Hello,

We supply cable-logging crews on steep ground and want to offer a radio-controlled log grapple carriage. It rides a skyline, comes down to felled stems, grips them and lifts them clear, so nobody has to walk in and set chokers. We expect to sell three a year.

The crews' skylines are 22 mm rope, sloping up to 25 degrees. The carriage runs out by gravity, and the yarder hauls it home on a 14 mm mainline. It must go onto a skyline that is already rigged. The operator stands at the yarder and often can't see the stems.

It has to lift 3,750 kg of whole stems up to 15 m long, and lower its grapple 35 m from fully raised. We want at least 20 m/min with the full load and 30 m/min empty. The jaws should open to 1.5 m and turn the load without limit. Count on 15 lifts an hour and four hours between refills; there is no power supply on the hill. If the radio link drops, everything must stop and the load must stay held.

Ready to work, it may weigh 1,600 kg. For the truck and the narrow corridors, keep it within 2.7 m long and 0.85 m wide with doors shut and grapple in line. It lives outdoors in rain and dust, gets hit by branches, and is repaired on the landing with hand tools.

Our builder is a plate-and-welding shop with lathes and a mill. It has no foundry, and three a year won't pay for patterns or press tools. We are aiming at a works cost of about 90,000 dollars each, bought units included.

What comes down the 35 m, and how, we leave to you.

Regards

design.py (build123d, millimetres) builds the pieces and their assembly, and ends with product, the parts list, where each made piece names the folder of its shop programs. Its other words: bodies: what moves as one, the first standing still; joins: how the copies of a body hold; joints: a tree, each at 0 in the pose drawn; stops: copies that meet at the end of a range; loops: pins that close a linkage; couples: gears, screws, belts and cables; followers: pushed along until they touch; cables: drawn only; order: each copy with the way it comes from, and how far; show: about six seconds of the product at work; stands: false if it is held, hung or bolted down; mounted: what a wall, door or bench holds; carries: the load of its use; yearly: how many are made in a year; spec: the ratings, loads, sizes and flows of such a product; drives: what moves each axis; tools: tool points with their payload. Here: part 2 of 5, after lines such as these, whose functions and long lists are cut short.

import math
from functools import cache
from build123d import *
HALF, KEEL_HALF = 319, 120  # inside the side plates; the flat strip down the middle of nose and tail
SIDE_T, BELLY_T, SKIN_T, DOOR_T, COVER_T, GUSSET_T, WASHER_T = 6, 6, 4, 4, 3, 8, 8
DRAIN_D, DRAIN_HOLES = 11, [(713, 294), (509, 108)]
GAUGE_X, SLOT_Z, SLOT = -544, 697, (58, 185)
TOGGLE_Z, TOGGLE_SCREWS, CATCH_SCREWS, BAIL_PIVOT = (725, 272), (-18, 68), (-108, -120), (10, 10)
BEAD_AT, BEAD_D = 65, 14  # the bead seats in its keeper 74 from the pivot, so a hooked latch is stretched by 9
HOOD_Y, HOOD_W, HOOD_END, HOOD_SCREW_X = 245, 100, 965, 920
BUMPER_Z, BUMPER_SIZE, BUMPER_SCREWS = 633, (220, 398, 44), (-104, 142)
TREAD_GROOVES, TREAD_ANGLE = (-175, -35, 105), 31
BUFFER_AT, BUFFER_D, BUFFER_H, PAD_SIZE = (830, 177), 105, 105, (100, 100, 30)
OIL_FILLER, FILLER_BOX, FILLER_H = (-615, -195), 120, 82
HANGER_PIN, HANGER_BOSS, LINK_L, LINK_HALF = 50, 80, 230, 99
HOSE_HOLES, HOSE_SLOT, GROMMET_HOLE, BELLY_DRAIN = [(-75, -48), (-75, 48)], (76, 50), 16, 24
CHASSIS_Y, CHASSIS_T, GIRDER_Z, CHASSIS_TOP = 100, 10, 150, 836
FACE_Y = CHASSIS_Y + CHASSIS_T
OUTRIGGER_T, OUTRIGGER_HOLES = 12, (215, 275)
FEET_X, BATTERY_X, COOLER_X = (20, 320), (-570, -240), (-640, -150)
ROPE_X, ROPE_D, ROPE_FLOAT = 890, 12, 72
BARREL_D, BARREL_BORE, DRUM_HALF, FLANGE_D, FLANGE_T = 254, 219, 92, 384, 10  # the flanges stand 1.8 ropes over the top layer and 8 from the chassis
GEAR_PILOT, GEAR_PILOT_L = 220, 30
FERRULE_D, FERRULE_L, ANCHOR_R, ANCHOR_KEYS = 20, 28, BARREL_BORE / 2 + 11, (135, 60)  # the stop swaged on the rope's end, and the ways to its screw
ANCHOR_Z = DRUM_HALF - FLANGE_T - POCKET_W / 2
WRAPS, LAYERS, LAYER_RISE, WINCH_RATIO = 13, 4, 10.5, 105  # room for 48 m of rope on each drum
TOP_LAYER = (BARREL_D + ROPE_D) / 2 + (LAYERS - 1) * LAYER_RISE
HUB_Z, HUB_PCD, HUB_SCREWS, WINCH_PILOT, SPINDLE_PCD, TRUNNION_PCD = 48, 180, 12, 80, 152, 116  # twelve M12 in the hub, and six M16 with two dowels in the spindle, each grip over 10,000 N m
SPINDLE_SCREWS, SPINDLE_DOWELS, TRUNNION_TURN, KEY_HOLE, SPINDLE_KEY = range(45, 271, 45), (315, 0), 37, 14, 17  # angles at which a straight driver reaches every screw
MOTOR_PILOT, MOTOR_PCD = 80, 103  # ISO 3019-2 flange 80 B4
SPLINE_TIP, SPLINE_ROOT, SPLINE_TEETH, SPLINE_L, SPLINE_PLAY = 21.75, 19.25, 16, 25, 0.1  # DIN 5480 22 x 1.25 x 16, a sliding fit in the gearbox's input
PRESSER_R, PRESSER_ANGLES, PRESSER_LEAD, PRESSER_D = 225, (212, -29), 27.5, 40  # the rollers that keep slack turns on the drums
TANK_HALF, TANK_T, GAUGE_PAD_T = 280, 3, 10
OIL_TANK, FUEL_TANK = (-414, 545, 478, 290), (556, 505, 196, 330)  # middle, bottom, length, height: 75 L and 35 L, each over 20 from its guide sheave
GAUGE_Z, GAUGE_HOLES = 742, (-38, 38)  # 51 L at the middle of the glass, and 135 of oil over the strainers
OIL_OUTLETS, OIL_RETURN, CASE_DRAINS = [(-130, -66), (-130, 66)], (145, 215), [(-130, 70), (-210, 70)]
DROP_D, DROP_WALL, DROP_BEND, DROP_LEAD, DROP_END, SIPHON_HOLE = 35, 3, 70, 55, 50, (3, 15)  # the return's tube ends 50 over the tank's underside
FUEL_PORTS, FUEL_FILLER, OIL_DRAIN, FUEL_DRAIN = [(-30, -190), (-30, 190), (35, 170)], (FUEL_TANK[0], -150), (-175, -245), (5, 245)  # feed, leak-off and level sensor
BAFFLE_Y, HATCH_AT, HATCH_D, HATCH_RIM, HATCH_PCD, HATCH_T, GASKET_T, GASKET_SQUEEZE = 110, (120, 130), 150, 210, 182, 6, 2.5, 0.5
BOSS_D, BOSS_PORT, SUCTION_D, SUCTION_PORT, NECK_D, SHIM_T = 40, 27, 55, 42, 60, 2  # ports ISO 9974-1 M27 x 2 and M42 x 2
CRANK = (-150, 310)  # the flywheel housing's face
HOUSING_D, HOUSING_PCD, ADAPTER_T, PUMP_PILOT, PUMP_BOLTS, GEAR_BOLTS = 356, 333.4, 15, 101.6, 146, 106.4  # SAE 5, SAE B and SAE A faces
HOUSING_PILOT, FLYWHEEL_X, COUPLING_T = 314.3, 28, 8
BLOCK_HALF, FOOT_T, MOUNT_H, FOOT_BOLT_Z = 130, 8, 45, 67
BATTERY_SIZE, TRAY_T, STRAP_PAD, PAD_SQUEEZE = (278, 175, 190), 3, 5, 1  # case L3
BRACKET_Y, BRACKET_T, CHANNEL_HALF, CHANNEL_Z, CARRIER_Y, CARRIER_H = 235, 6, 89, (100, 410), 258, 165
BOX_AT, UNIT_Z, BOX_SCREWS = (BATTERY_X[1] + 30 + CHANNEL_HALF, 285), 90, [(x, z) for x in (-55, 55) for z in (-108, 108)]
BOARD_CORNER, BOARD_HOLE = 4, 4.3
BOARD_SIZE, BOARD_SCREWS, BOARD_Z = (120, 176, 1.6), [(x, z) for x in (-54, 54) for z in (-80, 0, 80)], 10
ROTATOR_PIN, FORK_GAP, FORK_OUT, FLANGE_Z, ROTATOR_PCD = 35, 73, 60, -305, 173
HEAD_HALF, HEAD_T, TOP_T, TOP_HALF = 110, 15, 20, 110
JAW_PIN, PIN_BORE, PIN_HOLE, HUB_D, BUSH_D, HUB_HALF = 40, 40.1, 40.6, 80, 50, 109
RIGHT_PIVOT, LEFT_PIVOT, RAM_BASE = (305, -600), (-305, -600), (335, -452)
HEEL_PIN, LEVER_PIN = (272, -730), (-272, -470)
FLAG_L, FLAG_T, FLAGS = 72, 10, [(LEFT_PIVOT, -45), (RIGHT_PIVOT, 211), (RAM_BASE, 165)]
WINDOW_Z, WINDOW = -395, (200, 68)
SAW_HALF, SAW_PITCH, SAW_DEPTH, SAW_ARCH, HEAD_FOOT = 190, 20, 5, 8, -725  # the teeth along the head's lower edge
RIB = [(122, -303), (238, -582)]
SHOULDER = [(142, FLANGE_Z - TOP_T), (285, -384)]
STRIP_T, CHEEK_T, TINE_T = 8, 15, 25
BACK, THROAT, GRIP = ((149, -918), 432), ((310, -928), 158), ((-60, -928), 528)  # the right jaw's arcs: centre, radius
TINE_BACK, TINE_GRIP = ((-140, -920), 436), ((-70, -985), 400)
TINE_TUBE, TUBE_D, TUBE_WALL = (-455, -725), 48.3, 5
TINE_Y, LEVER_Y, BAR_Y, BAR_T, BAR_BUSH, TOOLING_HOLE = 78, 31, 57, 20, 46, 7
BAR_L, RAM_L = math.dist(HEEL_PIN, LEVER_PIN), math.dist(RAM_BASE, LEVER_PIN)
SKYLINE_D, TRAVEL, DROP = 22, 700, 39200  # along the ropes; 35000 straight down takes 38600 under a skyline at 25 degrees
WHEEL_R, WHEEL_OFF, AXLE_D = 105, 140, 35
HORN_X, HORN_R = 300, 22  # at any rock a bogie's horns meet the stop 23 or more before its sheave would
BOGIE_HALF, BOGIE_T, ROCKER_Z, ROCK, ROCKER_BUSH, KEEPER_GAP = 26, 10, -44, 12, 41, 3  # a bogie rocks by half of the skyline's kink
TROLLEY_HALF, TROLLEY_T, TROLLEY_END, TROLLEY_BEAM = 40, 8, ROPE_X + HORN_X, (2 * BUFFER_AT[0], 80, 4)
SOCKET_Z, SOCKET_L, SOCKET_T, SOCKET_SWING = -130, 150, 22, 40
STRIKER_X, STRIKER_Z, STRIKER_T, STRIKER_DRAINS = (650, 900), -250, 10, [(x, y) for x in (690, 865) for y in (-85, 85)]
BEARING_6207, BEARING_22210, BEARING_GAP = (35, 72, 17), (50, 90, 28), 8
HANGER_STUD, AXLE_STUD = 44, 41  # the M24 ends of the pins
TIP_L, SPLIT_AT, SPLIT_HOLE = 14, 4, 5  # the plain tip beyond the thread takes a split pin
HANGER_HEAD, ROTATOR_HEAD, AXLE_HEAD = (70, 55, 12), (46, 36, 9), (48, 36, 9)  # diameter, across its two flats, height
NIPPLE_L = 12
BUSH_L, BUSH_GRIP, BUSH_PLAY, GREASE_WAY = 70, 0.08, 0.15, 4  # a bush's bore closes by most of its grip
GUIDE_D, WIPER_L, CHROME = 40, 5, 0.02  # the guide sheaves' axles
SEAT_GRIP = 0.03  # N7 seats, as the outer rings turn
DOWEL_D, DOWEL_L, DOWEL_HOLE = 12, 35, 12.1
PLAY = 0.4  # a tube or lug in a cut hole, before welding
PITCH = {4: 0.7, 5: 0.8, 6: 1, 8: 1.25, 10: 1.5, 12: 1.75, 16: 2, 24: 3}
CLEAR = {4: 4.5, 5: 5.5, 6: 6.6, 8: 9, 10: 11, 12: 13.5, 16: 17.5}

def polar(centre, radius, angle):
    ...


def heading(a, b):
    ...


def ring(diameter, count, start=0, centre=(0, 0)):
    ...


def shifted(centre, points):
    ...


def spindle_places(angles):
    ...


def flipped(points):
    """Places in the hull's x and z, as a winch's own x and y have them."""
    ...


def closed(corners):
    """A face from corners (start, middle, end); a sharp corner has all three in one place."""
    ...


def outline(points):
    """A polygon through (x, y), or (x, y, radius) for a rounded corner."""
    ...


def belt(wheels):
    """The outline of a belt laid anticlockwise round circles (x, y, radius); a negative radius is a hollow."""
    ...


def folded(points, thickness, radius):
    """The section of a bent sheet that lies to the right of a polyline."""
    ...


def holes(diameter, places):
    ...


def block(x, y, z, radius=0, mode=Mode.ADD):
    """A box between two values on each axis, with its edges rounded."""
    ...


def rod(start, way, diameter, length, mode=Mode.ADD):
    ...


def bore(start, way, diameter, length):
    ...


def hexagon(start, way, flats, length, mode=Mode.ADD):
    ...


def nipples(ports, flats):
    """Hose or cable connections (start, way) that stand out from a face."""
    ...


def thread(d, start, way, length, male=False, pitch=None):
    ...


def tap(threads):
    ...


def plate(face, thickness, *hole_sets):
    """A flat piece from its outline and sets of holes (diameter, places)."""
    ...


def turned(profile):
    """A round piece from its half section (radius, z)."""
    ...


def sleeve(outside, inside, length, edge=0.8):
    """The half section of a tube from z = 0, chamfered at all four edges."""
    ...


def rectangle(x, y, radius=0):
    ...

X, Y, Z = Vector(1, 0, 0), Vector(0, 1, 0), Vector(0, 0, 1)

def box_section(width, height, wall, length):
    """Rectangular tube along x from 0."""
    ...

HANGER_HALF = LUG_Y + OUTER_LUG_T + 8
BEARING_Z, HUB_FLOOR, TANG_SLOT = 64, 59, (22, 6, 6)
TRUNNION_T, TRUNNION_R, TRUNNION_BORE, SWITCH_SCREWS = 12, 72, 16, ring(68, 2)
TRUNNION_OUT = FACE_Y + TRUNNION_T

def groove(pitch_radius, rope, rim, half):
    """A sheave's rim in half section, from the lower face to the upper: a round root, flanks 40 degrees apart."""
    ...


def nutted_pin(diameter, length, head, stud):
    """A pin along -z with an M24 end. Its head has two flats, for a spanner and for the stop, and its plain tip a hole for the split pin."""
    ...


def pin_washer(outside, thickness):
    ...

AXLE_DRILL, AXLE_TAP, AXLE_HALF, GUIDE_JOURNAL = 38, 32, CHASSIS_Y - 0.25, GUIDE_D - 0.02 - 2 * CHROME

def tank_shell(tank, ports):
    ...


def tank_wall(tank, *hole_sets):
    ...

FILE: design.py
def tank_lid(tank, filler):
    return plate(rectangle((-tank[2] / 2, tank[2] / 2), (-TANK_HALF, TANK_HALF)), TANK_T, (NECK_D - 4 + PLAY, [(filler[0] - tank[0], filler[1])]))


def make_oil_tank_shell():
    with BuildPart() as part:
        add(tank_shell(OIL_TANK, [OIL_DRAIN]))
        for x, y in OIL_OUTLETS:
            bore((x, y, 0), Z, SUCTION_D - 4 + PLAY, TANK_T)
        bore((HATCH_AT[0], TANK_HALF, HATCH_AT[1]), -Y, HATCH_D, TANK_T)
        for z in GAUGE_HOLES:
            bore((GAUGE_X - OIL_TANK[0], -TANK_HALF, GAUGE_Z - OIL_TANK[1] + z), Y, 16, TANK_T)
    return part.part


def make_oil_tank_wall():
    return tank_wall(OIL_TANK, (BOSS_D - 4 + PLAY, CASE_DRAINS))


def make_oil_tank_end():
    return tank_wall(OIL_TANK, (BOSS_D - 4 + PLAY, [OIL_RETURN]))


def make_oil_tank_lid():
    return tank_lid(OIL_TANK, OIL_FILLER)


def make_oil_tank_baffle():
    """Oil that comes back runs the tank's length behind it. Its hole lies in line with the cover, so that a hand reaches both sides."""
    half, top = OIL_TANK[2] / 2, OIL_TANK[3] - 30
    return plate(outline([(-half + 10, TANK_T), (half - 30, TANK_T), (half, 33), (half, top), (-half, top), (-half, 13)]), TANK_T, (HATCH_D, [HATCH_AT]))


def hatch(thickness, screw, opening=()):
    return plate(Face(Wire.make_circle(HATCH_RIM / 2)), thickness, (screw, ring(HATCH_PCD, 8)), (HATCH_D, opening))


def make_cover_ring():
    return hatch(GAUGE_PAD_T, 8, [(0, 0)])


def make_cover_gasket():
    return hatch(GASKET_T, CLEAR[8], [(0, 0)])


def make_tank_cover():
    """The tank is cleaned through it, after welding and at each oil change."""
    return hatch(HATCH_T, CLEAR[8])


def make_gauge_pad():
    return plate(rectangle((-22, 22), (-62, 62), 10), GAUGE_PAD_T, (10, [(0, z) for z in GAUGE_HOLES]))


def make_fuel_tank_shell():
    return tank_shell(FUEL_TANK, FUEL_PORTS + [FUEL_DRAIN])


@cache
def make_fuel_tank_wall():
    return tank_wall(FUEL_TANK)


def make_fuel_tank_lid():
    return tank_lid(FUEL_TANK, FUEL_FILLER)


@cache
def make_tank_lug():
    return plate(outline([(-25, 25), (-25, -22, 12), (25, -22, 12), (25, 25)]), GUSSET_T, (CLEAR[10], [(0, 0)]))


BOSS_H = 18


def port_boss(outside, port):
    """The port is sealed on its flat face."""
    r, s = outside / 2, port / 2
    return turned([(s, -TANK_T), (r - 2, -TANK_T), (r - 2, 0), (r, 0), (r, BOSS_H - 1), (r - 1, BOSS_H), (s, BOSS_H)])


@cache
def make_tank_boss():
    return port_boss(BOSS_D, BOSS_PORT)


@cache
def make_suction_boss():
    return port_boss(SUCTION_D, SUCTION_PORT)


DROP_TAIL = OIL_RETURN[1] - DROP_END - DROP_BEND


def make_drop_tube():
    """Leads the returning oil under the surface. Its small hole breaks the siphon while the filter is changed."""
    with BuildPart() as part:
        with BuildLine(Plane.XZ) as path:
            Line((0, 0), (DROP_LEAD, 0))
            CenterArc((DROP_LEAD, -DROP_BEND), DROP_BEND, 0, 90)
            Line((DROP_LEAD + DROP_BEND, -DROP_BEND), (DROP_LEAD + DROP_BEND, -DROP_BEND - DROP_TAIL))
        with BuildSketch(Plane.YZ):
            Circle(DROP_D / 2)
            Circle(DROP_D / 2 - DROP_WALL, mode=Mode.SUBTRACT)
        sweep(path=path.wire())
        bore((SIPHON_HOLE[1], 0, 0), -Z, SIPHON_HOLE[0], DROP_D)
    return part.part


NECK_H = 50


@cache
def make_filler_neck():
    r = NECK_D / 2  # thread M60 x 2 for the cap
    return turned([(24, -TANK_T), (r - 2, -TANK_T), (r - 2, 0), (r + 1, 0), (r + 1, NECK_H - 22), (r - 1.6, NECK_H - 22), (r - 1.6, NECK_H - 18), (r, NECK_H - 18), (r, NECK_H - 1.5), (r - 1.5, NECK_H), (24, NECK_H)])


@cache
def make_engine_foot():
    """z = 0 on the rubber mount; y runs out from the engine's middle."""
    with BuildPart() as part:
        with BuildSketch(Plane.YZ):
            add(folded([(BLOCK_HALF + FOOT_T, FOOT_BOLT_Z + 22), (BLOCK_HALF + FOOT_T, FOOT_T), (OUTRIGGER_HOLES[0] + 30, FOOT_T)], FOOT_T, 12))
        extrude(amount=40, both=True)
        bore((0, OUTRIGGER_HOLES[0], 0), Z, CLEAR[10], FOOT_T)
        for x in (-20, 20):
            bore((x, BLOCK_HALF, FOOT_BOLT_Z), Y, CLEAR[10], FOOT_T)
    return part.part


ADAPTER_D, SPIGOT_D, SPIGOT_H = HOUSING_D + 8, HOUSING_PILOT - 0.1, 5
ADAPTER_CLAMPS = ring(250, 4)  # tooling holes


def adapter_blank():
    return plate(Face(Wire.make_circle(ADAPTER_D / 2)), ADAPTER_T + SPIGOT_H, (PUMP_PILOT, [(0, 0)]), (CLEAR[10], ring(HOUSING_PCD, 8, 22.5)), (12, ring(PUMP_BOLTS, 2)),
                 (56, ring(230, 4, 45)), (TOOLING_HOLE, ADAPTER_CLAMPS))


def make_pump_adapter():
    """Its spigot centres it in the SAE 5 housing, and its bore the SAE B pump."""
    with BuildPart() as part:
        add(adapter_blank())
        with BuildSketch(Plane.XY.offset(ADAPTER_T)):
            Circle(ADAPTER_D / 2 + 1)
            Circle(SPIGOT_D / 2, mode=Mode.SUBTRACT)
        extrude(amount=SPIGOT_H, mode=Mode.SUBTRACT)
    return part.part


TRAY_HALF, STRAP_H = (BATTERY_X[1] - BATTERY_X[0]) / 2, BATTERY_SIZE[2] + STRAP_PAD - PAD_SQUEEZE


def make_battery_tray():
    half = BATTERY_SIZE[1] / 2 + 0.5
    with BuildPart() as part:
        with BuildSketch(Plane.YZ):
            add(folded([(-half, 25), (-half, TRAY_T), (half, TRAY_T), (half, 25)], TRAY_T, 3))
        extrude(amount=TRAY_HALF + 22, both=True)
        for side in (-1, 1):
            bore((side * TRAY_HALF, 0, 0), Z, CLEAR[10], TRAY_T)
    return part.part


def make_battery_strap():
    half, height, foot = BATTERY_SIZE[0] / 2 + 0.5, STRAP_H, TRAY_HALF + 18
    with BuildPart() as part:
        with BuildSketch(Plane.XZ):
            add(folded([(foot, 0), (half, 0), (half, height), (-half, height), (-half, 0), (-foot, 0)], TRAY_T, 3))
        extrude(amount=18, both=True)
        for side in (-1, 1):
            bore((side * TRAY_HALF, 0, 0), Z, CLEAR[10], TRAY_T)
    return part.part


def make_strap_pad():
    return plate(rectangle((-125, 125), (-18, 18)), STRAP_PAD)


def make_relay_bracket():
    """Holds the fuses just behind the near doors. The origin is in the middle of the box's seat."""
    half, reach = CHANNEL_HALF - BRACKET_T, HALF - BRACKET_Y
    with BuildPart() as part:
        with BuildSketch(Plane.XZ.offset(BOX_AT[1] - CHANNEL_Z[1])):
            add(folded([(-half, reach), (-half, 0), (half, 0), (half, reach)], BRACKET_T, 8))
        extrude(amount=CHANNEL_Z[1] - CHANNEL_Z[0])
        with BuildSketch():
            RectangleRounded(90, 160, 20)
            with Locations(*BOX_SCREWS):
                Circle(3)
        extrude(amount=-BRACKET_T, mode=Mode.SUBTRACT)
    return part.part


CARRIER_HALF = (FEET_X[1] - FEET_X[0]) / 2


@cache
def make_unit_carrier():
    """For the radio unit and the controller, one behind each front door. z = 0 on the outriggers; y runs out from the hull's middle."""
    with BuildPart() as part:
        with BuildSketch(Plane.YZ):
            add(folded([(CARRIER_Y, CARRIER_H), (CARRIER_Y, BRACKET_T), (CARRIER_Y + 48, BRACKET_T)], BRACKET_T, 6))
        extrude(amount=CARRIER_HALF + 16, both=True)
        with BuildSketch(Plane.XZ.offset(-CARRIER_Y)):
            with Locations((0, UNIT_Z)):
                RectangleRounded(160, 90, 20)
                with Locations(*[(z, x) for x, z in BOX_SCREWS]):
                    Circle(3)
        extrude(amount=BRACKET_T, mode=Mode.SUBTRACT)
        for side in (-1, 1):
            bore((side * CARRIER_HALF, OUTRIGGER_HOLES[1], 0), Z, CLEAR[10], BRACKET_T)
    return part.part


def make_relay_board():
    width, length, thickness = BOARD_SIZE
    return plate(rectangle((-width / 2, width / 2), (-length / 2, length / 2), BOARD_CORNER), thickness, (BOARD_HOLE, BOARD_SCREWS))


# ================================================================ Hanger
# Journal, length to the shoulder, head and thread
HANGER_PIN_SIZES = (HANGER_PIN - 0.05, 2 * HANGER_HALF - 1, HANGER_HEAD, HANGER_STUD)
ROTATOR_PIN_SIZES = (ROTATOR_PIN - 0.04, 2 * FORK_OUT - 1, ROTATOR_HEAD, AXLE_STUD)


def make_hanger_pin():
    return nutted_pin(*HANGER_PIN_SIZES)


def make_hanger_washer():
    return pin_washer(72, FLAG_T)


LINK_HUB, LINK_EYE, LINK_T, LINK_BUSH, EYE_BUSH, EYE_HALF = 90, 64, 40, 60, 41, FORK_GAP / 2 - 1


def bushed_hub(outside, seat, half):
    """A bush stops on a shoulder at each end, and the room between them holds grease."""
    r, s, shoulder = outside / 2, seat / 2, half - BUSH_L
    upper = [(r, half - 0.8), (r - 0.8, half), (s + 1, half), (s, half - 1), (s, shoulder), (s - 2, shoulder)]
    with BuildPart() as part:
        with BuildSketch(Plane.XZ):
            add(outline(upper + [(x, -z) for x, z in upper[::-1]]))
        revolve(axis=Axis.Z)
        bore((0, 0, 0), X, 6, outside)  # for the grease nipple
    return part.part


def make_link_hub():
    return bushed_hub(LINK_HUB, LINK_BUSH, LINK_HALF)


@cache
def make_link_bush():
    return turned(sleeve(LINK_BUSH + BUSH_GRIP, HANGER_PIN + BUSH_PLAY, BUSH_L))


def make_link_web():
    top = -LINK_HUB / 2
    return plate(belt([(-88, top, 0), (0, -LINK_L, 46), (88, top, 0)]), LINK_T, (LINK_EYE + 0.2, [(0, -LINK_L)]))


def make_link_eye():
    return turned(shifted((0, -EYE_HALF), sleeve(LINK_EYE, EYE_BUSH, 2 * EYE_HALF)))


def make_eye_bush():
    return turned(shifted((0, -EYE_HALF), sleeve(EYE_BUSH + BUSH_GRIP, ROTATOR_PIN + BUSH_PLAY, 2 * EYE_HALF, 0.6)))


PIN_HEAD, GREASE_DRILL, GREASE_TAP, GREASE_Z = ROTATOR_HEAD[2], 58, 9, -44  # the eye bush is greased through its pin


def make_rotator_pin():
    with BuildPart() as part:
        add(nutted_pin(*ROTATOR_PIN_SIZES))
        bore((0, 0, PIN_HEAD), -Z, 6, GREASE_TAP)
        bore((0, 0, PIN_HEAD), -Z, 6 - PITCH[6], GREASE_DRILL - 1)
        bore((0, 0, GREASE_Z), X, GREASE_WAY, ROTATOR_PIN)
    return part.part


# ================================================================ Grapple
FLAG_SCREWS = [polar(pin, FLAG_L, angle) for pin, angle in FLAGS]


def saw_edge():
    """Teeth along a shallow arch, which keep a gripped stem from sliding."""
    return [(x, HEAD_FOOT + SAW_ARCH * (1 - (x / SAW_HALF) ** 2) + SAW_DEPTH * (k % 2)) for k, x in enumerate(range(-SAW_HALF, SAW_HALF + 1, SAW_PITCH // 2))]


@cache
def make_head_plate():
    top = FLANGE_Z - TOP_T
    with BuildPart() as part:
        with BuildSketch():
            add(belt([(-SHOULDER[0][0], top, 0), (*LEFT_PIVOT, 72), (-205, HEAD_FOOT + 30, 30), (205, HEAD_FOOT + 30, 30), (*RIGHT_PIVOT, 74), (392, -535, -26), (*RAM_BASE, 70),
                      (*polar(SHOULDER[1], 12, heading(*SHOULDER) + 90), -12), (*SHOULDER[0], 0)]))
            add(outline([(-SAW_HALF, HEAD_FOOT - 1), *saw_edge(), (SAW_HALF, HEAD_FOOT - 1)]), mode=Mode.SUBTRACT)
            with Locations((0, WINDOW_Z)):
                SlotOverall(*WINDOW, mode=Mode.SUBTRACT)
            holes(JAW_PIN + PLAY, [pin for pin, _ in FLAGS])  # both plates are welded on mandrels through these
            holes(12, FLAG_SCREWS)
        extrude(amount=HEAD_T)
    return part.part


def make_head_top():
    half = HEAD_HALF + HEAD_T + 12  # six M16 on a 173 circle, and the rotator's pilot
    return plate(rectangle((-TOP_HALF, TOP_HALF), (-half, half)), TOP_T, (100.4, [(0, 0)]), (CLEAR[16], ring(ROTATOR_PCD, 6)))


def bar(length, width, height):
    with BuildPart() as part:
        with BuildSketch(Plane.YZ):
            Rectangle(width, height)
        extrude(amount=length)
    return part.part


RIB_SECTION, TOP_BAR_SECTION = (20, 25), (20, 35)


@cache
def make_head_rib():
    return bar(round(math.dist(*RIB)), *RIB_SECTION)


@cache
def make_head_bar():
    return bar(2 * (HEAD_HALF + HEAD_T), *TOP_BAR_SECTION)


def make_head_cover():
    with BuildPart() as part:
        with BuildSketch():
            add(rectangle((0, round(math.dist(*SHOULDER)) - 4), (-HEAD_HALF, HEAD_HALF)))
            add(rectangle((16, 142), (-36, 36), 8), mode=Mode.SUBTRACT)
        extrude(amount=GUSSET_T)
    return part.part


PIVOT_L = 2 * (HEAD_HALF + HEAD_T) + FLAG_T + 6


@cache
def make_pivot_pin():
    r = (JAW_PIN - 0.04) / 2
    return turned([(0, 0), (r - 1, 0), (r, 1), (r, PIVOT_L - 3), (r - 1.5, PIVOT_L), (0, PIVOT_L)])


@cache
def make_pin_flag():
    return plate(belt([(0, 0, 38), (FLAG_L, 0, 26)]), FLAG_T, (JAW_PIN + 0.3, [(0, 0)]), (CLEAR[12], [(FLAG_L, 0)]))


CLIP_Y, LINK_PIN_HALF = TINE_Y + TINE_T + 0.5, HEAD_HALF - 2  # with all their end play the link pins pass between the head's plates


@cache
def make_link_pin():
    r, end = (JAW_PIN - 0.04) / 2, LINK_PIN_HALF  # grooves for DIN 471 circlips
    half = [(r, CLIP_Y), (18.75, CLIP_Y), (18.75, CLIP_Y + 1.85), (r, CLIP_Y + 1.85), (r, end - 1), (r - 1, end), (0, end)]
    return turned([(x, -z) for x, z in half[::-1]] + half)


@cache
def make_jaw_hub():
    return bushed_hub(HUB_D, BUSH_D, HUB_HALF)


def arc(circle, start, end, extra=0):
    return tuple(polar(circle[0], circle[1] + extra, a) for a in (start, (start + end) / 2, end))


BACK_ENDS, GRIP_END = (52, -70), -46.5


@cache
def make_jaw_cheek():
    with BuildPart() as part:
        with BuildSketch():
            add(closed([arc(BACK, *BACK_ENDS), arc(GRIP, GRIP_END, 0), arc(THROAT, 0, 90), (HEEL_PIN,) * 3, (RIGHT_PIVOT,) * 3]))
            add(belt([(*RIGHT_PIVOT, 64), (*HEEL_PIN, 40), (*polar(*THROAT, 90), 0), (*polar(*BACK, BACK_ENDS[0]), 0)]))
            holes(HUB_D + PLAY, [RIGHT_PIVOT])
            holes(PIN_HOLE, [HEEL_PIN])
        extrude(amount=CHEEK_T)
    return part.part


def make_jaw_tip():
    return plate(closed([arc(BACK, -48, BACK_ENDS[1]), arc(GRIP, GRIP_END, -29)]), TINE_T)


def strip(centre, radius, angles, width):
    """A rolled strip; radius is its inside."""
    with BuildPart() as part:
        with BuildSketch():
            add(closed([arc((centre, radius), *angles, STRIP_T), arc((centre, radius), *angles[::-1])]))
        extrude(amount=width)
    return part.part


BLADE_W = TINE_T + 2 * CHEEK_T
BACK_STRIP = (*BACK, (-60, BACK_ENDS[0] - 6), BLADE_W)
THROAT_STRIP = (THROAT[0], THROAT[1] - STRIP_T, (0, 84), BLADE_W)
GRIP_STRIP = (GRIP[0], GRIP[1] - STRIP_T, (-40, 0), BLADE_W)


def make_back_strip():
    return strip(*BACK_STRIP)


def make_throat_strip():
    return strip(*THROAT_STRIP)


def make_grip_strip():
    return strip(*GRIP_STRIP)


HEEL_WEB_X, HEEL_WEB_T = 362, 12


@cache
def make_heel_plate():
    return plate(belt([(*RIGHT_PIVOT, 64), (*HEEL_PIN, 44), (HEEL_WEB_X - 10, -735, 10)]), TINE_T, (HUB_D + PLAY, [RIGHT_PIVOT]), (PIN_BORE, [HEEL_PIN]))


@cache
def make_heel_web():
    return plate(rectangle((0, TINE_Y - BLADE_W / 2), (0, 85)), HEEL_WEB_T)


TINE_ENDS, TINE_GRIP_ENDS = (128, 250.5), (236.5, 130)


@cache
def make_jaw_tine():
    with BuildPart() as part:
        with BuildSketch():
            add(closed([arc(TINE_BACK, *TINE_ENDS), arc(TINE_GRIP, *TINE_GRIP_ENDS), (LEFT_PIVOT,) * 3]))
            add(belt([(*LEVER_PIN, 46), (*polar(*TINE_BACK, TINE_ENDS[0]), 0), (*polar(*TINE_GRIP, TINE_GRIP_ENDS[1]), 0), (*LEFT_PIVOT, 66)]))
            holes(HUB_D + PLAY, [LEFT_PIVOT])
            holes(PIN_HOLE, [LEVER_PIN])
        extrude(amount=TINE_T)
    return part.part


TINE_STRIP_W = 50
TINE_STRIP = (TINE_GRIP[0], TINE_GRIP[1] - STRIP_T, (TINE_GRIP_ENDS[1] + 2, TINE_GRIP_ENDS[0] - 9), TINE_STRIP_W)


@cache
def make_tine_strip():
    return strip(*TINE_STRIP)


def make_tine_tube():
    with BuildPart() as part:
        with BuildSketch():
            Circle(TUBE_D / 2)
            Circle(TUBE_D / 2 - TUBE_WALL, mode=Mode.SUBTRACT)
        extrude(amount=TINE_Y, both=True)
    return part.part


@cache
def make_jaw_lever():
    """The rod's eye works between two of these."""
    return plate(belt([(*LEFT_PIVOT, 64), (*LEVER_PIN, 44)]), TINE_T, (HUB_D + PLAY, [LEFT_PIVOT]), (PIN_BORE, [LEVER_PIN]))


BAR_EYE, BAR_ENDS = 44, [(0, -1), (BAR_L, 1)]
BAR_ARCH = (125, -49, HUB_D / 2 + 3)  # where the left jaw's hub lies when the jaws are shut

def bar_blank():
    x, y, radius = BAR_ARCH
    face = belt([(0, 0, BAR_EYE), (x, y, -radius), (BAR_L - 80, -64, -40), (BAR_L, 0, BAR_EYE), (BAR_L - 80, 64, -40), (x, 30, 40)])
    return plate(face, BAR_T, (BAR_BUSH, [(0, 0), (BAR_L, 0)]), (TOOLING_HOLE, [(60, 12), (BAR_L - 50, 0)]))  # two holes hold it for boring


@cache
def make_guide_bar():
    with BuildPart() as part:
        add(bar_blank())
        for x, out in BAR_ENDS:
            bore((x, 0, BAR_T / 2), X * out, 6, BAR_EYE)  # grease nipple
    return part.part


@cache
def make_bar_bush():
    """Hardened steel, as so short a bush bears up to 130 MPa."""
    with BuildPart() as part:
        add(turned(sleeve(BAR_BUSH + BUSH_GRIP, JAW_PIN + BUSH_PLAY, BAR_T, 0.6)))
        bore((0, 0, BAR_T / 2), X, GREASE_WAY, BAR_BUSH)
    return part.part


# ================================================================ Trolley
def make_trolley_beam():
    length, height, wall = TROLLEY_BEAM
    return box_section(2 * TROLLEY_HALF, height, wall, length)


@cache
def make_trolley_cheek():
    inner, outer = STRIKER_X
    face = belt([(inner, STRIKER_Z, 0), (outer, STRIKER_Z, 0), (ROPE_X, SOCKET_Z, 48), (ROPE_X, ROCKER_Z, 48), (inner + 15, SOCKET_Z + 20, 15)])
    return plate(face, TROLLEY_T, (AXLE_D + 0.3, [(ROPE_X, ROCKER_Z), (ROPE_X, SOCKET_Z)]))


@cache
def make_striker_plate():
    """The buffers meet it and the range sensor looks at it; the rope's socket swings in its slot."""
    (inner, outer), half, slot = STRIKER_X, BUFFER_AT[1] + 60, ROPE_X + (STRIKER_Z - STRIKER_T - SOCKET_Z) * math.tan(math.radians(SOCKET_SWING)) - 35
    return plate(outline([(inner, -half, 40), (outer, -half, 25), (outer, -25, 5), (slot, -25, 20), (slot, 25, 20), (outer, 25, 5), (outer, half, 25), (inner, half, 40)]), STRIKER_T,
                 (DRAIN_D, STRIKER_DRAINS))


@cache
def make_striker_gusset():
    return plate(outline([(0, 0), (160, 0), (160, 10), (10, 130), (0, 130)]), GUSSET_T)


@cache
def make_bogie_cheek():
    """Two sheaves share the load evenly. The bogie is open below, and drops onto a rigged skyline.
    Its horns lie on both sides of the rope, and meet the stop there."""
    axles = [(side * WHEEL_OFF, WHEEL_R) for side in (-1, 1)]
    face = belt([(*axles[0], 34), (0, ROCKER_Z, 40), (HORN_X - HORN_R, 0, HORN_R), (*axles[1], 34)])
    return plate(face, BOGIE_T, (AXLE_D + 0.3, axles), (ROCKER_BUSH, [(0, ROCKER_Z)]), (76, [(0, 62)]), (50, [(WHEEL_OFF, 15)]), (TOOLING_HOLE, [(-80, 85), (80, 85)]))


@cache
def make_rocker_bush():
    r, s, flange = (ROCKER_BUSH + BUSH_GRIP) / 2, (AXLE_D + BUSH_PLAY) / 2, BOGIE_HALF + BOGIE_T - TROLLEY_HALF + 0.5
    return turned([(s + 0.6, flange), (26.4, flange), (27, flange + 0.6), (27, 0), (r, 0), (r, BOGIE_T - 0.6), (r - 0.6, BOGIE_T), (s + 0.6, BOGIE_T), (s, BOGIE_T - 0.6), (s, flange + 0.6)])


@cache
def make_rope_keeper():
    """A roller on the rocker pin shuts the skyline in. Between a bogie's two sheaves the rope is straight whatever its kink, so the keeper carries nothing."""
    return turned(shifted((0, 1 - BOGIE_HALF), sleeve(2 * (-ROCKER_Z - KEEPER_GAP) - SKYLINE_D, AXLE_D + 0.5, 2 * BOGIE_HALF - 2)))


WHEEL_HALF = BEARING_GAP / 2 + BEARING_6207[2]


@cache
def make_skyline_sheave():
    seat, step, half = (BEARING_6207[1] - SEAT_GRIP) / 2, BEARING_GAP / 2, WHEEL_HALF + 1
    return turned([(seat + 1, -half), *groove(WHEEL_R - 0.05, SKYLINE_D, WHEEL_R + 15, half), (seat + 1, half), (seat, half - 1), (seat, step), (32, step), (32, -step), (seat, -step), (seat, 1 - half)])


BOGIE_OUT, TROLLEY_OUT = BOGIE_HALF + BOGIE_T, TROLLEY_HALF + TROLLEY_T
TROLLEY_PIN_L = 2 * TROLLEY_OUT + 1.5
AXLE_SIZES, TROLLEY_PIN_SIZES = [(AXLE_D - 0.02, length, AXLE_HEAD, AXLE_STUD) for length in (2 * BOGIE_OUT - 1, TROLLEY_PIN_L)]


@cache
def make_trolley_axle():
    return nutted_pin(*AXLE_SIZES)


@cache
def make_trolley_pin():
    """Its nut seats on the shoulder, and leaves the bogie or the socket free to swing."""
    return nutted_pin(*TROLLEY_PIN_SIZES)


@cache
def make_socket_spacer():
    return turned(sleeve(44, AXLE_D + 0.3, TROLLEY_HALF - SOCKET_T / 2 - 0.5, 0.5))


@cache
def make_side_spacer():
    return turned(sleeve(44, AXLE_D + 0.3, BOGIE_HALF - WHEEL_HALF, 0.5))


@cache
def make_middle_spacer():
    return turned(sleeve(44, AXLE_D + 0.3, BEARING_GAP, 0.5))


# ================================================================ Standard parts
@cache
def cap_screw(d, length):
    head = {4: 7, 5: 8.5, 6: 10, 8: 13, 10: 16, 12: 18, 16: 24}[d]
    with BuildPart() as part:
        rod((0, 0, 0), Z, head, d)
        rod((0, 0, 0), -Z, d, length)
        hexagon((0, 0, d), -Z, 0.8 * d, 0.55 * d, Mode.SUBTRACT)
    return part.part


@cache
def button_screw(d, length):
    head, height = {5: (9.5, 2.75), 8: (14, 4.4)}[d]
    with BuildPart() as part:
        add(turned([(0, -length), (d / 2, -length), (d / 2, 0), (head / 2, 0), (head / 2, 0.25 * height), (0.4 * d, height), (0, height)]))
        hexagon((0, 0, height), -Z, 0.6 * d, 0.7 * height, Mode.SUBTRACT)
    return part.part


@cache
def set_screw(d, length):
    with BuildPart() as part:
        rod((0, 0, 0), -Z, d, length)
        hexagon((0, 0, 0), -Z, d / 2, d / 2, Mode.SUBTRACT)
    return part.part


FLATS = {5: 8, 6: 10, 10: 16, 12: 18, 16: 24, 22: 27, 24: 36}


@cache
def hex_bolt(d, length):
    with BuildPart() as part:
        hexagon((0, 0, 0), Z, FLATS[d], {10: 6.4, 12: 7.5, 16: 10}[d])
        rod((0, 0, 0), -Z, d, length)
    return part.part


@cache
def nut(d, height, collar=0):
    with BuildPart() as part:
        hexagon((0, 0, 0), Z, FLATS[d], height)
        if collar:
            rod((0, 0, height), Z, 0.94 * FLATS[d], collar)
        bore((0, 0, 0), Z, d, height + collar)
    return part.part


@cache
def tube(outside, inside, length):
    with BuildPart() as part:
        rod((0, 0, 0), Z, outside, length)
        if inside:
            bore((0, 0, 0), Z, inside, length)
    return part.part


@cache
def clip(outside, inside, thickness, gap):
    with BuildPart() as part:
        add(tube(outside, inside, thickness))
        block((0, outside), (-gap / 2, gap / 2), (0, thickness), mode=Mode.SUBTRACT)
    return part.part


@cache
def bearing_ring(size, inner):
    small, large, width = size[0] / 2, size[1] / 2, size[2]
    gap = 0 if inner else 0.05
    split_at, ridge = small + (large - small) * 0.3 + gap, small + (large - small) * 0.7 + gap
    race = [(split_at, 0), (split_at, width / 4 - gap), (ridge, width / 4 - gap), (ridge, width * 3 / 4 + gap), (split_at, width * 3 / 4 + gap), (split_at, width)]
    edge = small if inner else large
    return turned(race + [(edge, width), (edge, 0)])


@cache
def make_split_pin():
    shank, half = SPLIT_HOLE - 0.4, 10.5
    with BuildPart() as part:
        rod((-half - 1.5, 0, 0), X, shank, 2 * half + 3)
        with BuildSketch(Plane.XY.offset(-shank / 2)):
            with Locations((-half - 4.5, 0)):
                Circle(4.6)
                Circle(2.3, mode=Mode.SUBTRACT)
            for side in (-1, 1):
                with Locations(Pos(half + 1, 0) * Rot(0, 0, side * 75)):
                    Rectangle(11, shank / 2, align=(Align.MIN, Align.CENTER))
        extrude(amount=shank)
    return part.part


@cache
def make_guide_bush():
    return turned(sleeve(BUSH_D + 0.06, GUIDE_D + 0.08, BUSH_L - 2 * WIPER_L, 0.6))


@cache
def make_wiper_seal():
    """Its case is pressed into the sheave, and its lip faces out."""
    r, lip = BUSH_D / 2 + 0.03, GUIDE_D / 2 - 0.2
    return turned([(lip + 2, 0), (r - 0.5, 0), (r, 0.5), (r, WIPER_L), (r - 1.5, WIPER_L), (r - 2.5, 2), (lip + 0.6, WIPER_L), (lip, WIPER_L - 0.4)])


@cache
def make_grease_nipple():
    with BuildPart() as part:
        rod((0, 0, 0), -Z, 6, 6)
        hexagon((0, 0, 0), Z, 7, 3)
        add(turned([(0, 3), (2.4, 3), (2.4, 6), (3.25, 7.5), (2, 10), (0, 10)]))
    return part.part


# ================================================================ Bought units on the hull
@cache
def make_toggle_latch():
    x, z = BAIL_PIVOT
    with BuildPart() as part:
        block((-26, 76), (-14, 14), (0, 3))
        with BuildSketch(Plane.XZ):
            add(outline([(-10, 3), (58, 3), (60, 12, 2), (24, 18, 10), (-10, 18, 6)]))
        extrude(amount=15, both=True)
        block((22, 48), (-8, 8), (8, 20), mode=Mode.SUBTRACT)
        bore((x, -15, z), Y, 5.2, 30)
        for x in TOGGLE_SCREWS:
            bore((x, 0, 0), Z, CLEAR[5], 3)
    return part.part


BAIL_END = -97


@cache
def make_latch_bail():
    x, z = BAIL_PIVOT
    with BuildPart() as part:
        with BuildSketch(Plane.XY.offset(z - 2.5)):
            add(outline([(x + 5, -20.3, 3), (x + 5, 20.3, 3), (BAIL_END - 2.5, 20.3, 8), (BAIL_END - 2.5, -20.3, 8)]))
            add(outline([(x + 6, -15.3), (x + 6, 15.3), (BAIL_END + 2.5, 15.3, 3), (BAIL_END + 2.5, -15.3, 3)]), mode=Mode.SUBTRACT)
        extrude(amount=5)
        rod((x, -19, z), Y, 4.9, 38)
    return part.part


@cache
def make_latch_catch():
    with BuildPart() as part:
        block((-128, -80), (-12, 12), (0, 3))
        with BuildSketch(Plane.XZ):
            add(outline([(BAIL_END + 2.55, 3), (-80, 3), (-84, 16, 4), (BAIL_END + 2.55, 16, 2)]))
        extrude(amount=11, both=True)
        for x in CATCH_SCREWS:
            bore((x, 0, 0), Z, CLEAR[5], 3)
    return part.part


@cache
def make_rubber_latch():
    with BuildPart() as part:
        block((-13, 13), (-24, 10), (0, 3))
        block((-14, 14), (-30, -9), (2, 24), 4)
        block((-6, 6), (-122, -25), (11, 23), 3)
        rod((-13, -BEAD_AT, 17), X, BEAD_D, 26)
        block((-30, 30), (-136, -118), (7, 25), 7)
        bore((0, 0, 0), Z, CLEAR[5], 3)
    return part.part


@cache
def make_latch_keeper():
    with BuildPart() as part:
        block((-14, 14), (-9, 18), (0, 3))
        for x in (-14, 7):
            block((x, x + 7), (8, 18), (3, 26))
            block((x, x + 7), (-2, 18), (21, 26))
        bore((0, 0, 0), Z, CLEAR[5], 3)
    return part.part


def make_bumper():
    """A length of moulded speed hump: an arched face, whose three slanting grooves part fields of ribs from fields of diamond studs."""
    width, length, crown = BUMPER_SIZE
    edge, recess, slope = 16, (-100, -35), math.tan(math.radians(TREAD_ANGLE))
    low, middle, high = TREAD_GROOVES
    recesses = [recess] + [(0, y) for y in BUMPER_SCREWS]
    studs = [(x, y) for row, y in enumerate(range(-187, 188, 11)) for x in range(-90 + 10 * (row % 2), 91, 20)]
    studs = [(x, y) for x, y in studs if (low + 13 < y + slope * x < middle - 13 or y + slope * x > high + 13) and all(math.dist((x, y), hole) > 25 for hole in recesses)]
    diamond = outline([(-7, 0), (0, -7), (7, 0), (0, 7)])

    def arch(rise):
        section = closed([((-width / 2, edge + rise), (0, crown - 4 + rise), (width / 2, edge + rise)), ((width / 2, 0),) * 3, ((-width / 2, 0),) * 3])
        return Solid.extrude(Plane.XZ.offset(-length / 2) * section, -Y * length)

    def band(start, end, half):
        return outline([(-half, start + slope * half), (half, start - slope * half), (half, end - slope * half), (-half, end + slope * half)])

    with BuildSketch() as ribs:
        with Locations(*[Pos(0, y) * Rot(0, 0, TREAD_ANGLE) for y in range(-260, 261, 20)]):
            Rectangle(width + 40, 9)
        add([band(low - 140, low - 10, 98), band(middle + 10, high - 10, 98)], mode=Mode.INTERSECT)
        Rectangle(width, length - 10, mode=Mode.INTERSECT)
    with BuildPart() as part:
        extrude(ribs.sketch, amount=crown)
        add(arch(4), mode=Mode.INTERSECT)
        add(arch(0))
        for y in BUMPER_SCREWS:
            bore((0, y, 0), Z, CLEAR[10], crown)
            bore((0, y, 14), Z, 32, crown)
        bore((*recess, 10), Z, 30, crown)
        add([Solid.extrude(Pos(0, 0, 12) * band(y - 4, y + 4, width), Z * crown) for y in TREAD_GROOVES], mode=Mode.SUBTRACT)
        add([Solid.extrude(Pos(x, y, 10) * diamond, Z * (crown - 10 - 22 * (2 * x / width) ** 2)) for x, y in studs], clean=False)
    return part.part


@cache
def make_buffer():
    r, seam = BUFFER_D / 2, BUFFER_H / 2
    return turned([(0, -12), (5, -12), (5, 0), (r, 0), (r, seam - 1.5), (r - 1, seam), (r, seam + 1.5), (r, BUFFER_H, 10), (0, BUFFER_H)])


def stud(length):
    """The hollow M16 stud that carries a camera, lamp or aerial and passes its lead."""
    rod((0, 0, 0), -Z, 16, length)
    bore((0, 0, -length), Z, 9, length)


STUD_L = 22


@cache
def make_camera():
    with BuildPart() as part:
        add(turned([(0, 0), (27, 0, 4), (27, 62), (29, 62), (29, 74), (22, 74), (22, 69), (0, 72)]))
        stud(STUD_L)
    return part.part


@cache
def make_spot_lamp():
    with BuildPart() as part:
        block((-30, 30), (-28, 28), (0, 68), 5)
        for x in (-14, 14):
            for y in (-13, 13):
                bore((x, y, 63), Z, 22, 5)
        stud(STUD_L)
    return part.part


def side_mount(side):
    return [thread(8, (0, -side * (HOOD_W / 2 - SKIN_T), 0), Y * side, 16)]


def hood_unit(side, height, front):
    with BuildPart() as part:
        block((-28, front), (-38, 38), (-height / 2, height / 2), 5)
        rod(side_mount(side)[0]["from"], Y * side, 24, 12)
        tap(side_mount(side))
    return part.part


def make_work_lamp():
    with BuildPart() as part:
        add(hood_unit(-1, 76, 30))
        for y in (-17, 17):
            for z in (-17, 17):
                bore((25, y, z), X, 28, 5)
    return part.part


def make_zoom_camera():
    with BuildPart() as part:
        add(hood_unit(1, 126, 8))
        bore((2, 0, 28), X, 50, 6)
        bore((4, 0, -36), X, 30, 4)
    return part.part


@cache
def make_aerial():
    with BuildPart() as part:
        add(turned([(0, 0), (40, 0), (37, 28, 10), (0, 28)]))
        stud(STUD_L)
    return part.part


def make_range_sensor():
    with BuildPart() as part:
        add(turned([(0, 0), (18, 0), (18, 36), (14, 36), (14, 33), (0, 33)]))
        stud(STUD_L)
    return part.part


def make_stop_button():
    return turned([(0, -34), (10, -34), (10, -12), (11, -12), (11, 0), (15, 0), (15, 10), (9, 10), (9, 16), (20, 16), (20, 28, 8), (0, 28)])


ISOLATOR_POSTS = [((0, -26, -36), -Y), ((0, 26, -36), Y), ((0, 0, -49), -Z)]  # battery, starter, breaker
STEM_L = 12


def make_isolator():
    """Its body stands behind the panel, and its stem through it."""
    with BuildPart() as part:
        add(turned([(0, -49), (27, -49, 4), (27, -SKIN_T), (11, -SKIN_T), (11, STEM_L), (6, STEM_L), (6, -10), (0, -10)]))
        nipples(ISOLATOR_POSTS, 16)
    return part.part


def make_isolator_key():
    with BuildPart() as part:
        rod((0, 0, -10), Z, 12, STEM_L + 16)
        block((-14, 34), (-5, 5), (STEM_L + 2, STEM_L + 20), 3)
    return part.part


def grommet(length, width, sheet, wall, lip):
    """A rubber ring with a groove that takes the edge of a hole or slot; z = 0 on one face of the sheet."""
    def shape(grow):
        return SlotOverall(length + 2 * grow, width + 2 * grow, mode=Mode.PRIVATE) if length > width else Circle(width / 2 + grow, mode=Mode.PRIVATE)

    with BuildPart() as part:
        for z, height, grow in ((-1.5, 1.5, lip), (0, sheet, 0), (sheet, 1.5, lip)):
            with BuildSketch(Plane.XY.offset(z)):
                add(shape(grow))
                add(shape(-wall), mode=Mode.SUBTRACT)
            extrude(amount=height)
    return part.part


@cache
def make_lead_grommet():
    return grommet(GROMMET_HOLE, GROMMET_HOLE, SKIN_T, 3, 3)


@cache
def make_hose_grommet():
    return grommet(*HOSE_SLOT, BELLY_T, 4, 3)


@cache
def make_filler_cap():
    r = NECK_D / 2
    return turned([(r, -16), (r + 7, -16), (r + 7, 14, 6), (0, 14), (0, 0), (r, 0)])


def make_level_gauge():
    with BuildPart() as part:
        block((-19, 19), (-57, 57), (0, 14), 4)
        block((-9, 9), (-22, 22), (10, 20), 4)
        for y in GAUGE_HOLES:
            bore((0, y, 0), Z, CLEAR[10], 14)
    return part.part


@cache
def make_gauge_bolt():
    """Hollow, with a cross hole into the gauge's glass."""
    with BuildPart() as part:
        add(hex_bolt(10, 25))
        bore((0, 0, -25), Z, 4, 21)
        bore((-5, 0, -7), X, 3, 10)
    return part.part


@cache
def make_hose_fitting():
    with BuildPart() as part:
        rod((0, 0, 0), -Z, 27, 15)
        hexagon((0, 0, 0), Z, 32, 10)
        rod((0, 0, 10), Z, 26, 14)
        bore((0, 0, -15), Z, 18, 39)
    return part.part


@cache
def make_drain_plug():
    with BuildPart() as part:
        rod((0, 0, 0), -Z, 27, 15)
        rod((0, 0, 0), Z, 32, 4)
        hexagon((0, 0, 4), -Z, 12, 9, Mode.SUBTRACT)
    return part.part


VALVE_L, STRAINER_H = 70, 55


@cache
def make_suction_valve():
    """Its strainer stands on the tank's floor, and its lever shuts the oil in while a hose is off."""
    reach = BOSS_H + TANK_T + STRAINER_H
    with BuildPart() as part:
        rod((0, 0, 0), -Z, SUCTION_PORT, 16)
        rod((0, 0, 0), -Z, 38, reach)
        hexagon((0, 0, 0), Z, 50, 52)
        rod((0, 0, 52), Z, 42, VALVE_L - 52)
        rod((0, 0, 26), X, 16, 40)
        block((36, 40), (-9, 9), (16, 96), 1)
        bore((0, 0, 3 - reach), Z, 32, reach + VALVE_L)
    return part.part


FUEL_OUTLET, FUEL_COIL, CHECK_L, SENSOR_L = ((0, 0, 48), Z), ((60, 0, 30), X), 42, 34


def make_fuel_valve():
    """Its coil holds it open while the engine runs, and its cock is shut for a filter change."""
    with BuildPart() as part:
        rod((0, 0, 0), -Z, BOSS_PORT, 15)
        hexagon((0, 0, 0), Z, 32, 10)
        block((-18, 18), (-18, 18), (10, FUEL_OUTLET[0][2]), 2)
        rod(FUEL_COIL[0], -X, 32, 44)
        rod((0, 0, 22), Y, 10, 30)
        block((-6, 6), (27, 31), (14, 56), 1)
        nipples([FUEL_OUTLET, FUEL_COIL], 14)
        bore((0, 0, -15), Z, 8, 15 + FUEL_OUTLET[0][2] + NIPPLE_L)
    return part.part


def make_check_valve():
    """Lets the leak-off into the tank, and no fuel out."""
    with BuildPart() as part:
        rod((0, 0, 0), -Z, BOSS_PORT, 15)
        hexagon((0, 0, 0), Z, 32, CHECK_L - 14)
        rod((0, 0, 0), Z, 14, CHECK_L)
        bore((0, 0, -15), Z, 8, 15 + CHECK_L)
    return part.part


def pressure_sensor(port, length, flats):
    with BuildPart() as part:
        rod((0, 0, 0), -Z, port, length)
        hexagon((0, 0, 0), Z, flats, 9)
        rod((0, 0, 0), Z, 19, SENSOR_L)
        nipples([((0, 0, SENSOR_L), Z)], 14)  # keyed M12 socket
        bore((0, 0, -length), Z, 4, length)
    return part.part


def make_fuel_sensor():
    return pressure_sensor(BOSS_PORT, 15, 32)


@cache
def make_load_sensor():
    return pressure_sensor(G_QUARTER[0], 12, 19)


# ---------------------------------------------------------------- Winch drive: z along the drum's axis
SPINDLE_R, SPINDLE_T = 94, 25  # the gearbox's fixed flange
SPINDLE_THREADS = [thread(16, (x, y, -CHASSIS_Y), Z, SPINDLE_T) for x, y in flipped(spindle_places(SPINDLE_SCREWS))]
GEARBOX_THREADS = [thread(12, (x, y, HUB_Z), -Z, 26) for x, y in ring(HUB_PCD, HUB_SCREWS)]
BRAKE_R, BRAKE_L, BRAKE_FLANGE, GEARBOX_END, MOTOR_FLANGE, MOTOR_END = 62, 55, 14, -88, 14, -280
MOTOR_Z, SPLINE_END, BRAKE_WAY = -FACE_Y - BRAKE_L, -78, Vector(*polar((0, 0), 1, -112.5))
BRAKE_PORT = (BRAKE_WAY * (BRAKE_R - 1) + Z * (MOTOR_Z + 16), BRAKE_WAY)
BRAKE_THREADS = [thread(8, (x, y, MOTOR_Z), Z, 22) for x, y in ring(MOTOR_PCD, 4, 45)]
MOTOR_PORTS = [((x, -29, MOTOR_END + 20), -Y) for x in (-15, 15)] + [((0, -42, MOTOR_Z - 50), -Y)]  # A, B and the case drain
G_QUARTER, LOAD_PORT = (13.16, 1.337), (28, 44, MOTOR_END + 22)  # the load sensor's port lies between the motor and its over-centre valve
MOTOR_THREADS = [thread(G_QUARTER[0], LOAD_PORT, -X, 14, pitch=G_QUARTER[1])]


@cache
def make_gearbox_spindle():
    with BuildPart() as part:
        back = SPINDLE_T - CHASSIS_Y
        add(turned([(20.05, -94), (40.1, -94), (40.1, -CHASSIS_Y), (SPINDLE_R, -CHASSIS_Y), (SPINDLE_R, back), (74.95, back), (74.95, -10), (80, -10), (80, 10), (20.05, 10)]))
        tap(SPINDLE_THREADS)
        for x, y in flipped(spindle_places(SPINDLE_DOWELS)):
            bore((x, y, -CHASSIS_Y), Z, DOWEL_HOLE, 15)
    return part.part


@cache
def make_gearbox_housing():
    r, skirt, back = GEAR_PILOT / 2, SPINDLE_R + 2, SPINDLE_T - CHASSIS_Y + 2
    with BuildPart() as part:
        add(turned([(skirt, GEARBOX_END), (r - 0.05, GEARBOX_END), (r - 0.05, -64), (r - 1.5, -62), (r - 1.5, HUB_Z), (0, HUB_Z), (0, 18), (30, 18), (30, 10.05), (80.05, 10.05), (80.05, -10.05), (75, -10.05),
                    (75, back), (skirt, back)]))
        tap(GEARBOX_THREADS)
    return part.part


def spline(play=0):
    """The section of the motor's spline, or with play that of its socket."""
    tip, root, pitch = SPLINE_TIP / 2 + play, SPLINE_ROOT / 2 + play, 360 / SPLINE_TEETH
    top, foot = pitch / 7 + math.degrees(play / 2 / tip), pitch * 5 / 14 + math.degrees(play / 2 / root)
    return outline([polar((0, 0), radius, pitch * k + angle) for k in range(SPLINE_TEETH) for radius, angle in ((root, -foot), (tip, -top), (tip, top), (root, foot))])


@cache
def make_gearbox_input():
    """The motor's shaft slides into its greased spline by hand."""
    mouth, lead = 1 - CHASSIS_Y, SPLINE_TIP / 2 + 1
    with BuildPart() as part:
        add(turned([(lead, mouth), (20, mouth), (20, 10.2), (29, 10.2), (29, 17.8), (0, 17.8), (0, mouth + 3), (lead - 3, mouth + 3)]))
        with BuildSketch(Plane.XY.offset(mouth)):
            add(spline(SPLINE_PLAY))
        extrude(amount=SPLINE_END + 2 - mouth, mode=Mode.SUBTRACT)
    return part.part


@cache
def make_winch_brake():
    """Its pilot centres it in the chassis and the spindle, and its recess centres the motor."""
    pilot, recess, back = (WINCH_PILOT - 0.05) / 2, MOTOR_PILOT / 2, -FACE_Y - BRAKE_FLANGE
    with BuildPart() as part:
        add(turned([(12, MOTOR_Z + 8), (recess, MOTOR_Z + 8), (recess, MOTOR_Z + 1), (recess + 1, MOTOR_Z), (BRAKE_R, MOTOR_Z, 3), (BRAKE_R, back), (90, back, 2), (90, -FACE_Y),
                    (pilot, -FACE_Y), (pilot, -96), (pilot - 1, -95), (22, -95), (22, -101), (12, -101)]))
        nipples([BRAKE_PORT], 17)
        for diameter, angles in ((CLEAR[16], SPINDLE_SCREWS), (DOWEL_D, SPINDLE_DOWELS)):
            for x, y in flipped(spindle_places(angles)):
                bore((x, y, back), Z, diameter, BRAKE_FLANGE)
        tap(BRAKE_THREADS)
    return part.part


@cache
def make_motor_case():
    with BuildPart() as part:
        with BuildSketch(Plane.XY.offset(MOTOR_Z)):
            RectangleRounded(96, 96, 11)
            holes(CLEAR[8], ring(MOTOR_PCD, 4, 45))
        extrude(amount=-MOTOR_FLANGE)
        rod((0, 0, MOTOR_Z), Z, MOTOR_PILOT - 0.05, 7)
        block((-28, 28), (20, 62), (MOTOR_END, MOTOR_END + 44), 3)  # over-centre valve, vented to the case: it takes the power of a lowered load, so that the engine isn't driven
        rod((0, 0, MOTOR_Z), -Z, 86, 95)
        block((-55, 55), (-29, 29), (MOTOR_END, MOTOR_END + 46), 6)
        nipples(MOTOR_PORTS, 24)
        tap(MOTOR_THREADS)
        bore((0, 0, MOTOR_Z + 7), -Z, 22.1, 27)
        bore((0, 0, MOTOR_Z - 19.9), -Z, 60.2, 55.2)
    return part.part


@cache
def make_motor_shaft():
    start, lead = SPLINE_END - SPLINE_L, SPLINE_ROOT / 2 - 0.5
    with BuildPart() as part:
        with BuildSketch(Plane.XY.offset(start)):
            add(spline())
        extrude(amount=SPLINE_L)
        add(turned([(0, start), (lead + 3, start), (lead + 3, SPLINE_END - 3), (lead, SPLINE_END), (0, SPLINE_END)]), mode=Mode.INTERSECT)
        add(turned([(0, MOTOR_Z - 75), (30, MOTOR_Z - 75), (30, MOTOR_Z - 20), (11, MOTOR_Z - 20), (11, start), (0, start)]))
    return part.part


def rope_coil(side):
    half, pitch = DRUM_HALF - FLANGE_T - 0.1, 2 * (DRUM_HALF - FLANGE_T - 0.1) / WRAPS
    top = TOP_LAYER + ROPE_D / 2
    turns = [((top - 4, z), (top, z + pitch / 2), (top - 4, z + pitch)) for z in (-half + pitch * k for k in range(WRAPS))]
    with BuildPart() as part:
        with BuildSketch(Plane.XZ):
            add(closed([((BARREL_D / 2, half),) * 3, ((BARREL_D / 2, -half),) * 3, *turns]))
        revolve(axis=Axis.Z)
        r, end = FERRULE_D / 2, FERRULE_L / 2
        with Locations(Pos(ANCHOR_R, 0, side * ANCHOR_Z) * Rot(90, 0, 0)):
            add(turned([(0, -end), (r, -end, 3), (r, end, 3), (0, end)]))
        rod((ANCHOR_R, 0, side * ANCHOR_Z), -Y, ROPE_D, 60)
    return part.part


# The two are wound from opposite flanges, so that the body doesn't roll as the ropes float.
def make_hoist_rope():
    return rope_coil(1)


def make_rear_hoist_rope():
    return rope_coil(-1)


PRESSER_AT, PRESSER_HALF = polar((0, 0), TOP_LAYER + (ROPE_D + PRESSER_D) / 2 + 0.1, -PRESSER_LEAD), DRUM_HALF - FLANGE_T - 8
PRESSER_THREADS = [thread(10, (PRESSER_R, 0, side * AXLE_HALF), -Z * side, 26) for side in (-1, 1)]


@cache
def make_rope_presser():
    with BuildPart() as part:
        rod((PRESSER_R, 0, -AXLE_HALF), Z, 44, 2 * AXLE_HALF)
        for side in (-1, 1):
            with BuildSketch(Plane.XY.offset(side * PRESSER_HALF)):
                add(belt([(PRESSER_R, 0, 24), (*PRESSER_AT, 14)]))
            extrude(amount=side * 5)
        rod((*PRESSER_AT, -PRESSER_HALF), Z, 12, 2 * PRESSER_HALF)
        tap(PRESSER_THREADS)
    return part.part


SWITCH_PLUG = ((0, -35, TRUNNION_OUT + 50), -Y)


@cache
def make_limit_switch():
    """Geared cams open the pump's coil circuits at the top of the lift and six turns before the rope's end; its encoder counts the turns."""
    with BuildPart() as part:
        rod((0, 0, TRUNNION_OUT), -Z, TRUNNION_BORE - 0.1, 8)
        block((-42, 42), (-16, 16), (TRUNNION_OUT, TRUNNION_OUT + 6))
        block((-27, 27), (-35, 35), (TRUNNION_OUT + 2, TRUNNION_OUT + 72), 5)
        nipples([SWITCH_PLUG], 14)
        bore((0, 0, TRUNNION_OUT - 8), Z, 10.1, 20)
        bore((0, 0, TRUNNION_OUT + 11.9), Z, 20.2, 8.2)
        for x, y in SWITCH_SCREWS:
            bore((x, y, TRUNNION_OUT), Z, CLEAR[6], 6)
    return part.part


@cache
def make_limit_shaft():
    tip, tang = HUB_FLOOR - TANG_SLOT[2] + 1, TANG_SLOT[1] / 2 - 0.04
    with BuildPart() as part:
        rod((0, 0, tip), Z, 10, TRUNNION_OUT + 12 - tip)
        rod((0, 0, TRUNNION_OUT + 12), Z, 20, 8)
        for side in (-1, 1):
            block((-6, 6), sorted((side * tang, side * 6)), (tip, HUB_FLOOR + 1), mode=Mode.SUBTRACT)
    return part.part


# ---------------------------------------------------------------- Power unit: origin on the crank at the flywheel housing's face
FOOT_Z = GIRDER_Z + MOUNT_H
HEAD_MOUNTS = {-1: (200, 280), 1: (330, 410)}  # air cleaner and silencer, on the cylinder head
HEAD_Y, HEAD_Z, COUPLING_PCD = 105, 345, 200
ENGINE_THREADS = (
    [thread(10, (0, y, z), X, 24) for y, z in ring(HOUSING_PCD, 8, 22.5)]
    + [thread(8, (FLYWHEEL_X, y, z), X, 18) for y, z in ring(COUPLING_PCD, 6)]
    + [thread(10, (x - CRANK[0] + dx, side * BLOCK_HALF, FOOT_Z + FOOT_BOLT_Z - CRANK[1]), -Y * side, 22) for side in (-1, 1) for x in FEET_X for dx in (-20, 20)]
    + [thread(8, (x, side * HEAD_Y, HEAD_Z), -Y * side, 18) for side in (-1, 1) for x in HEAD_MOUNTS[side]]
)


COOLANT_PORTS = [((562, 100, 348), Y), ((490, 150, 60), Y)]
FUEL_LINES = [((445, -200, 120), -Y), ((505, 0, 370), Z)]  # feed to the filter, and leak-off from the injectors
# Starter, its link to the alternator, alternator, earth stud, loom for start, glow and stop, sensor loom, and throttle actuator
ENGINE_PLUGS = [((100, -191, 112), -Y), ((100, -161, 178), -Y), ((450, 227, 205), Y), ((255, -BLOCK_HALF, 60), -Y), ((455, -135, 175), X), ((420, BLOCK_HALF, 60), Y), ((385, -150, 70), -Z)]
INTAKE = [(165, -205, 322), (165, -205, 290), (545, -205, 290), (545, 175, 290), (320, 175, 300)]
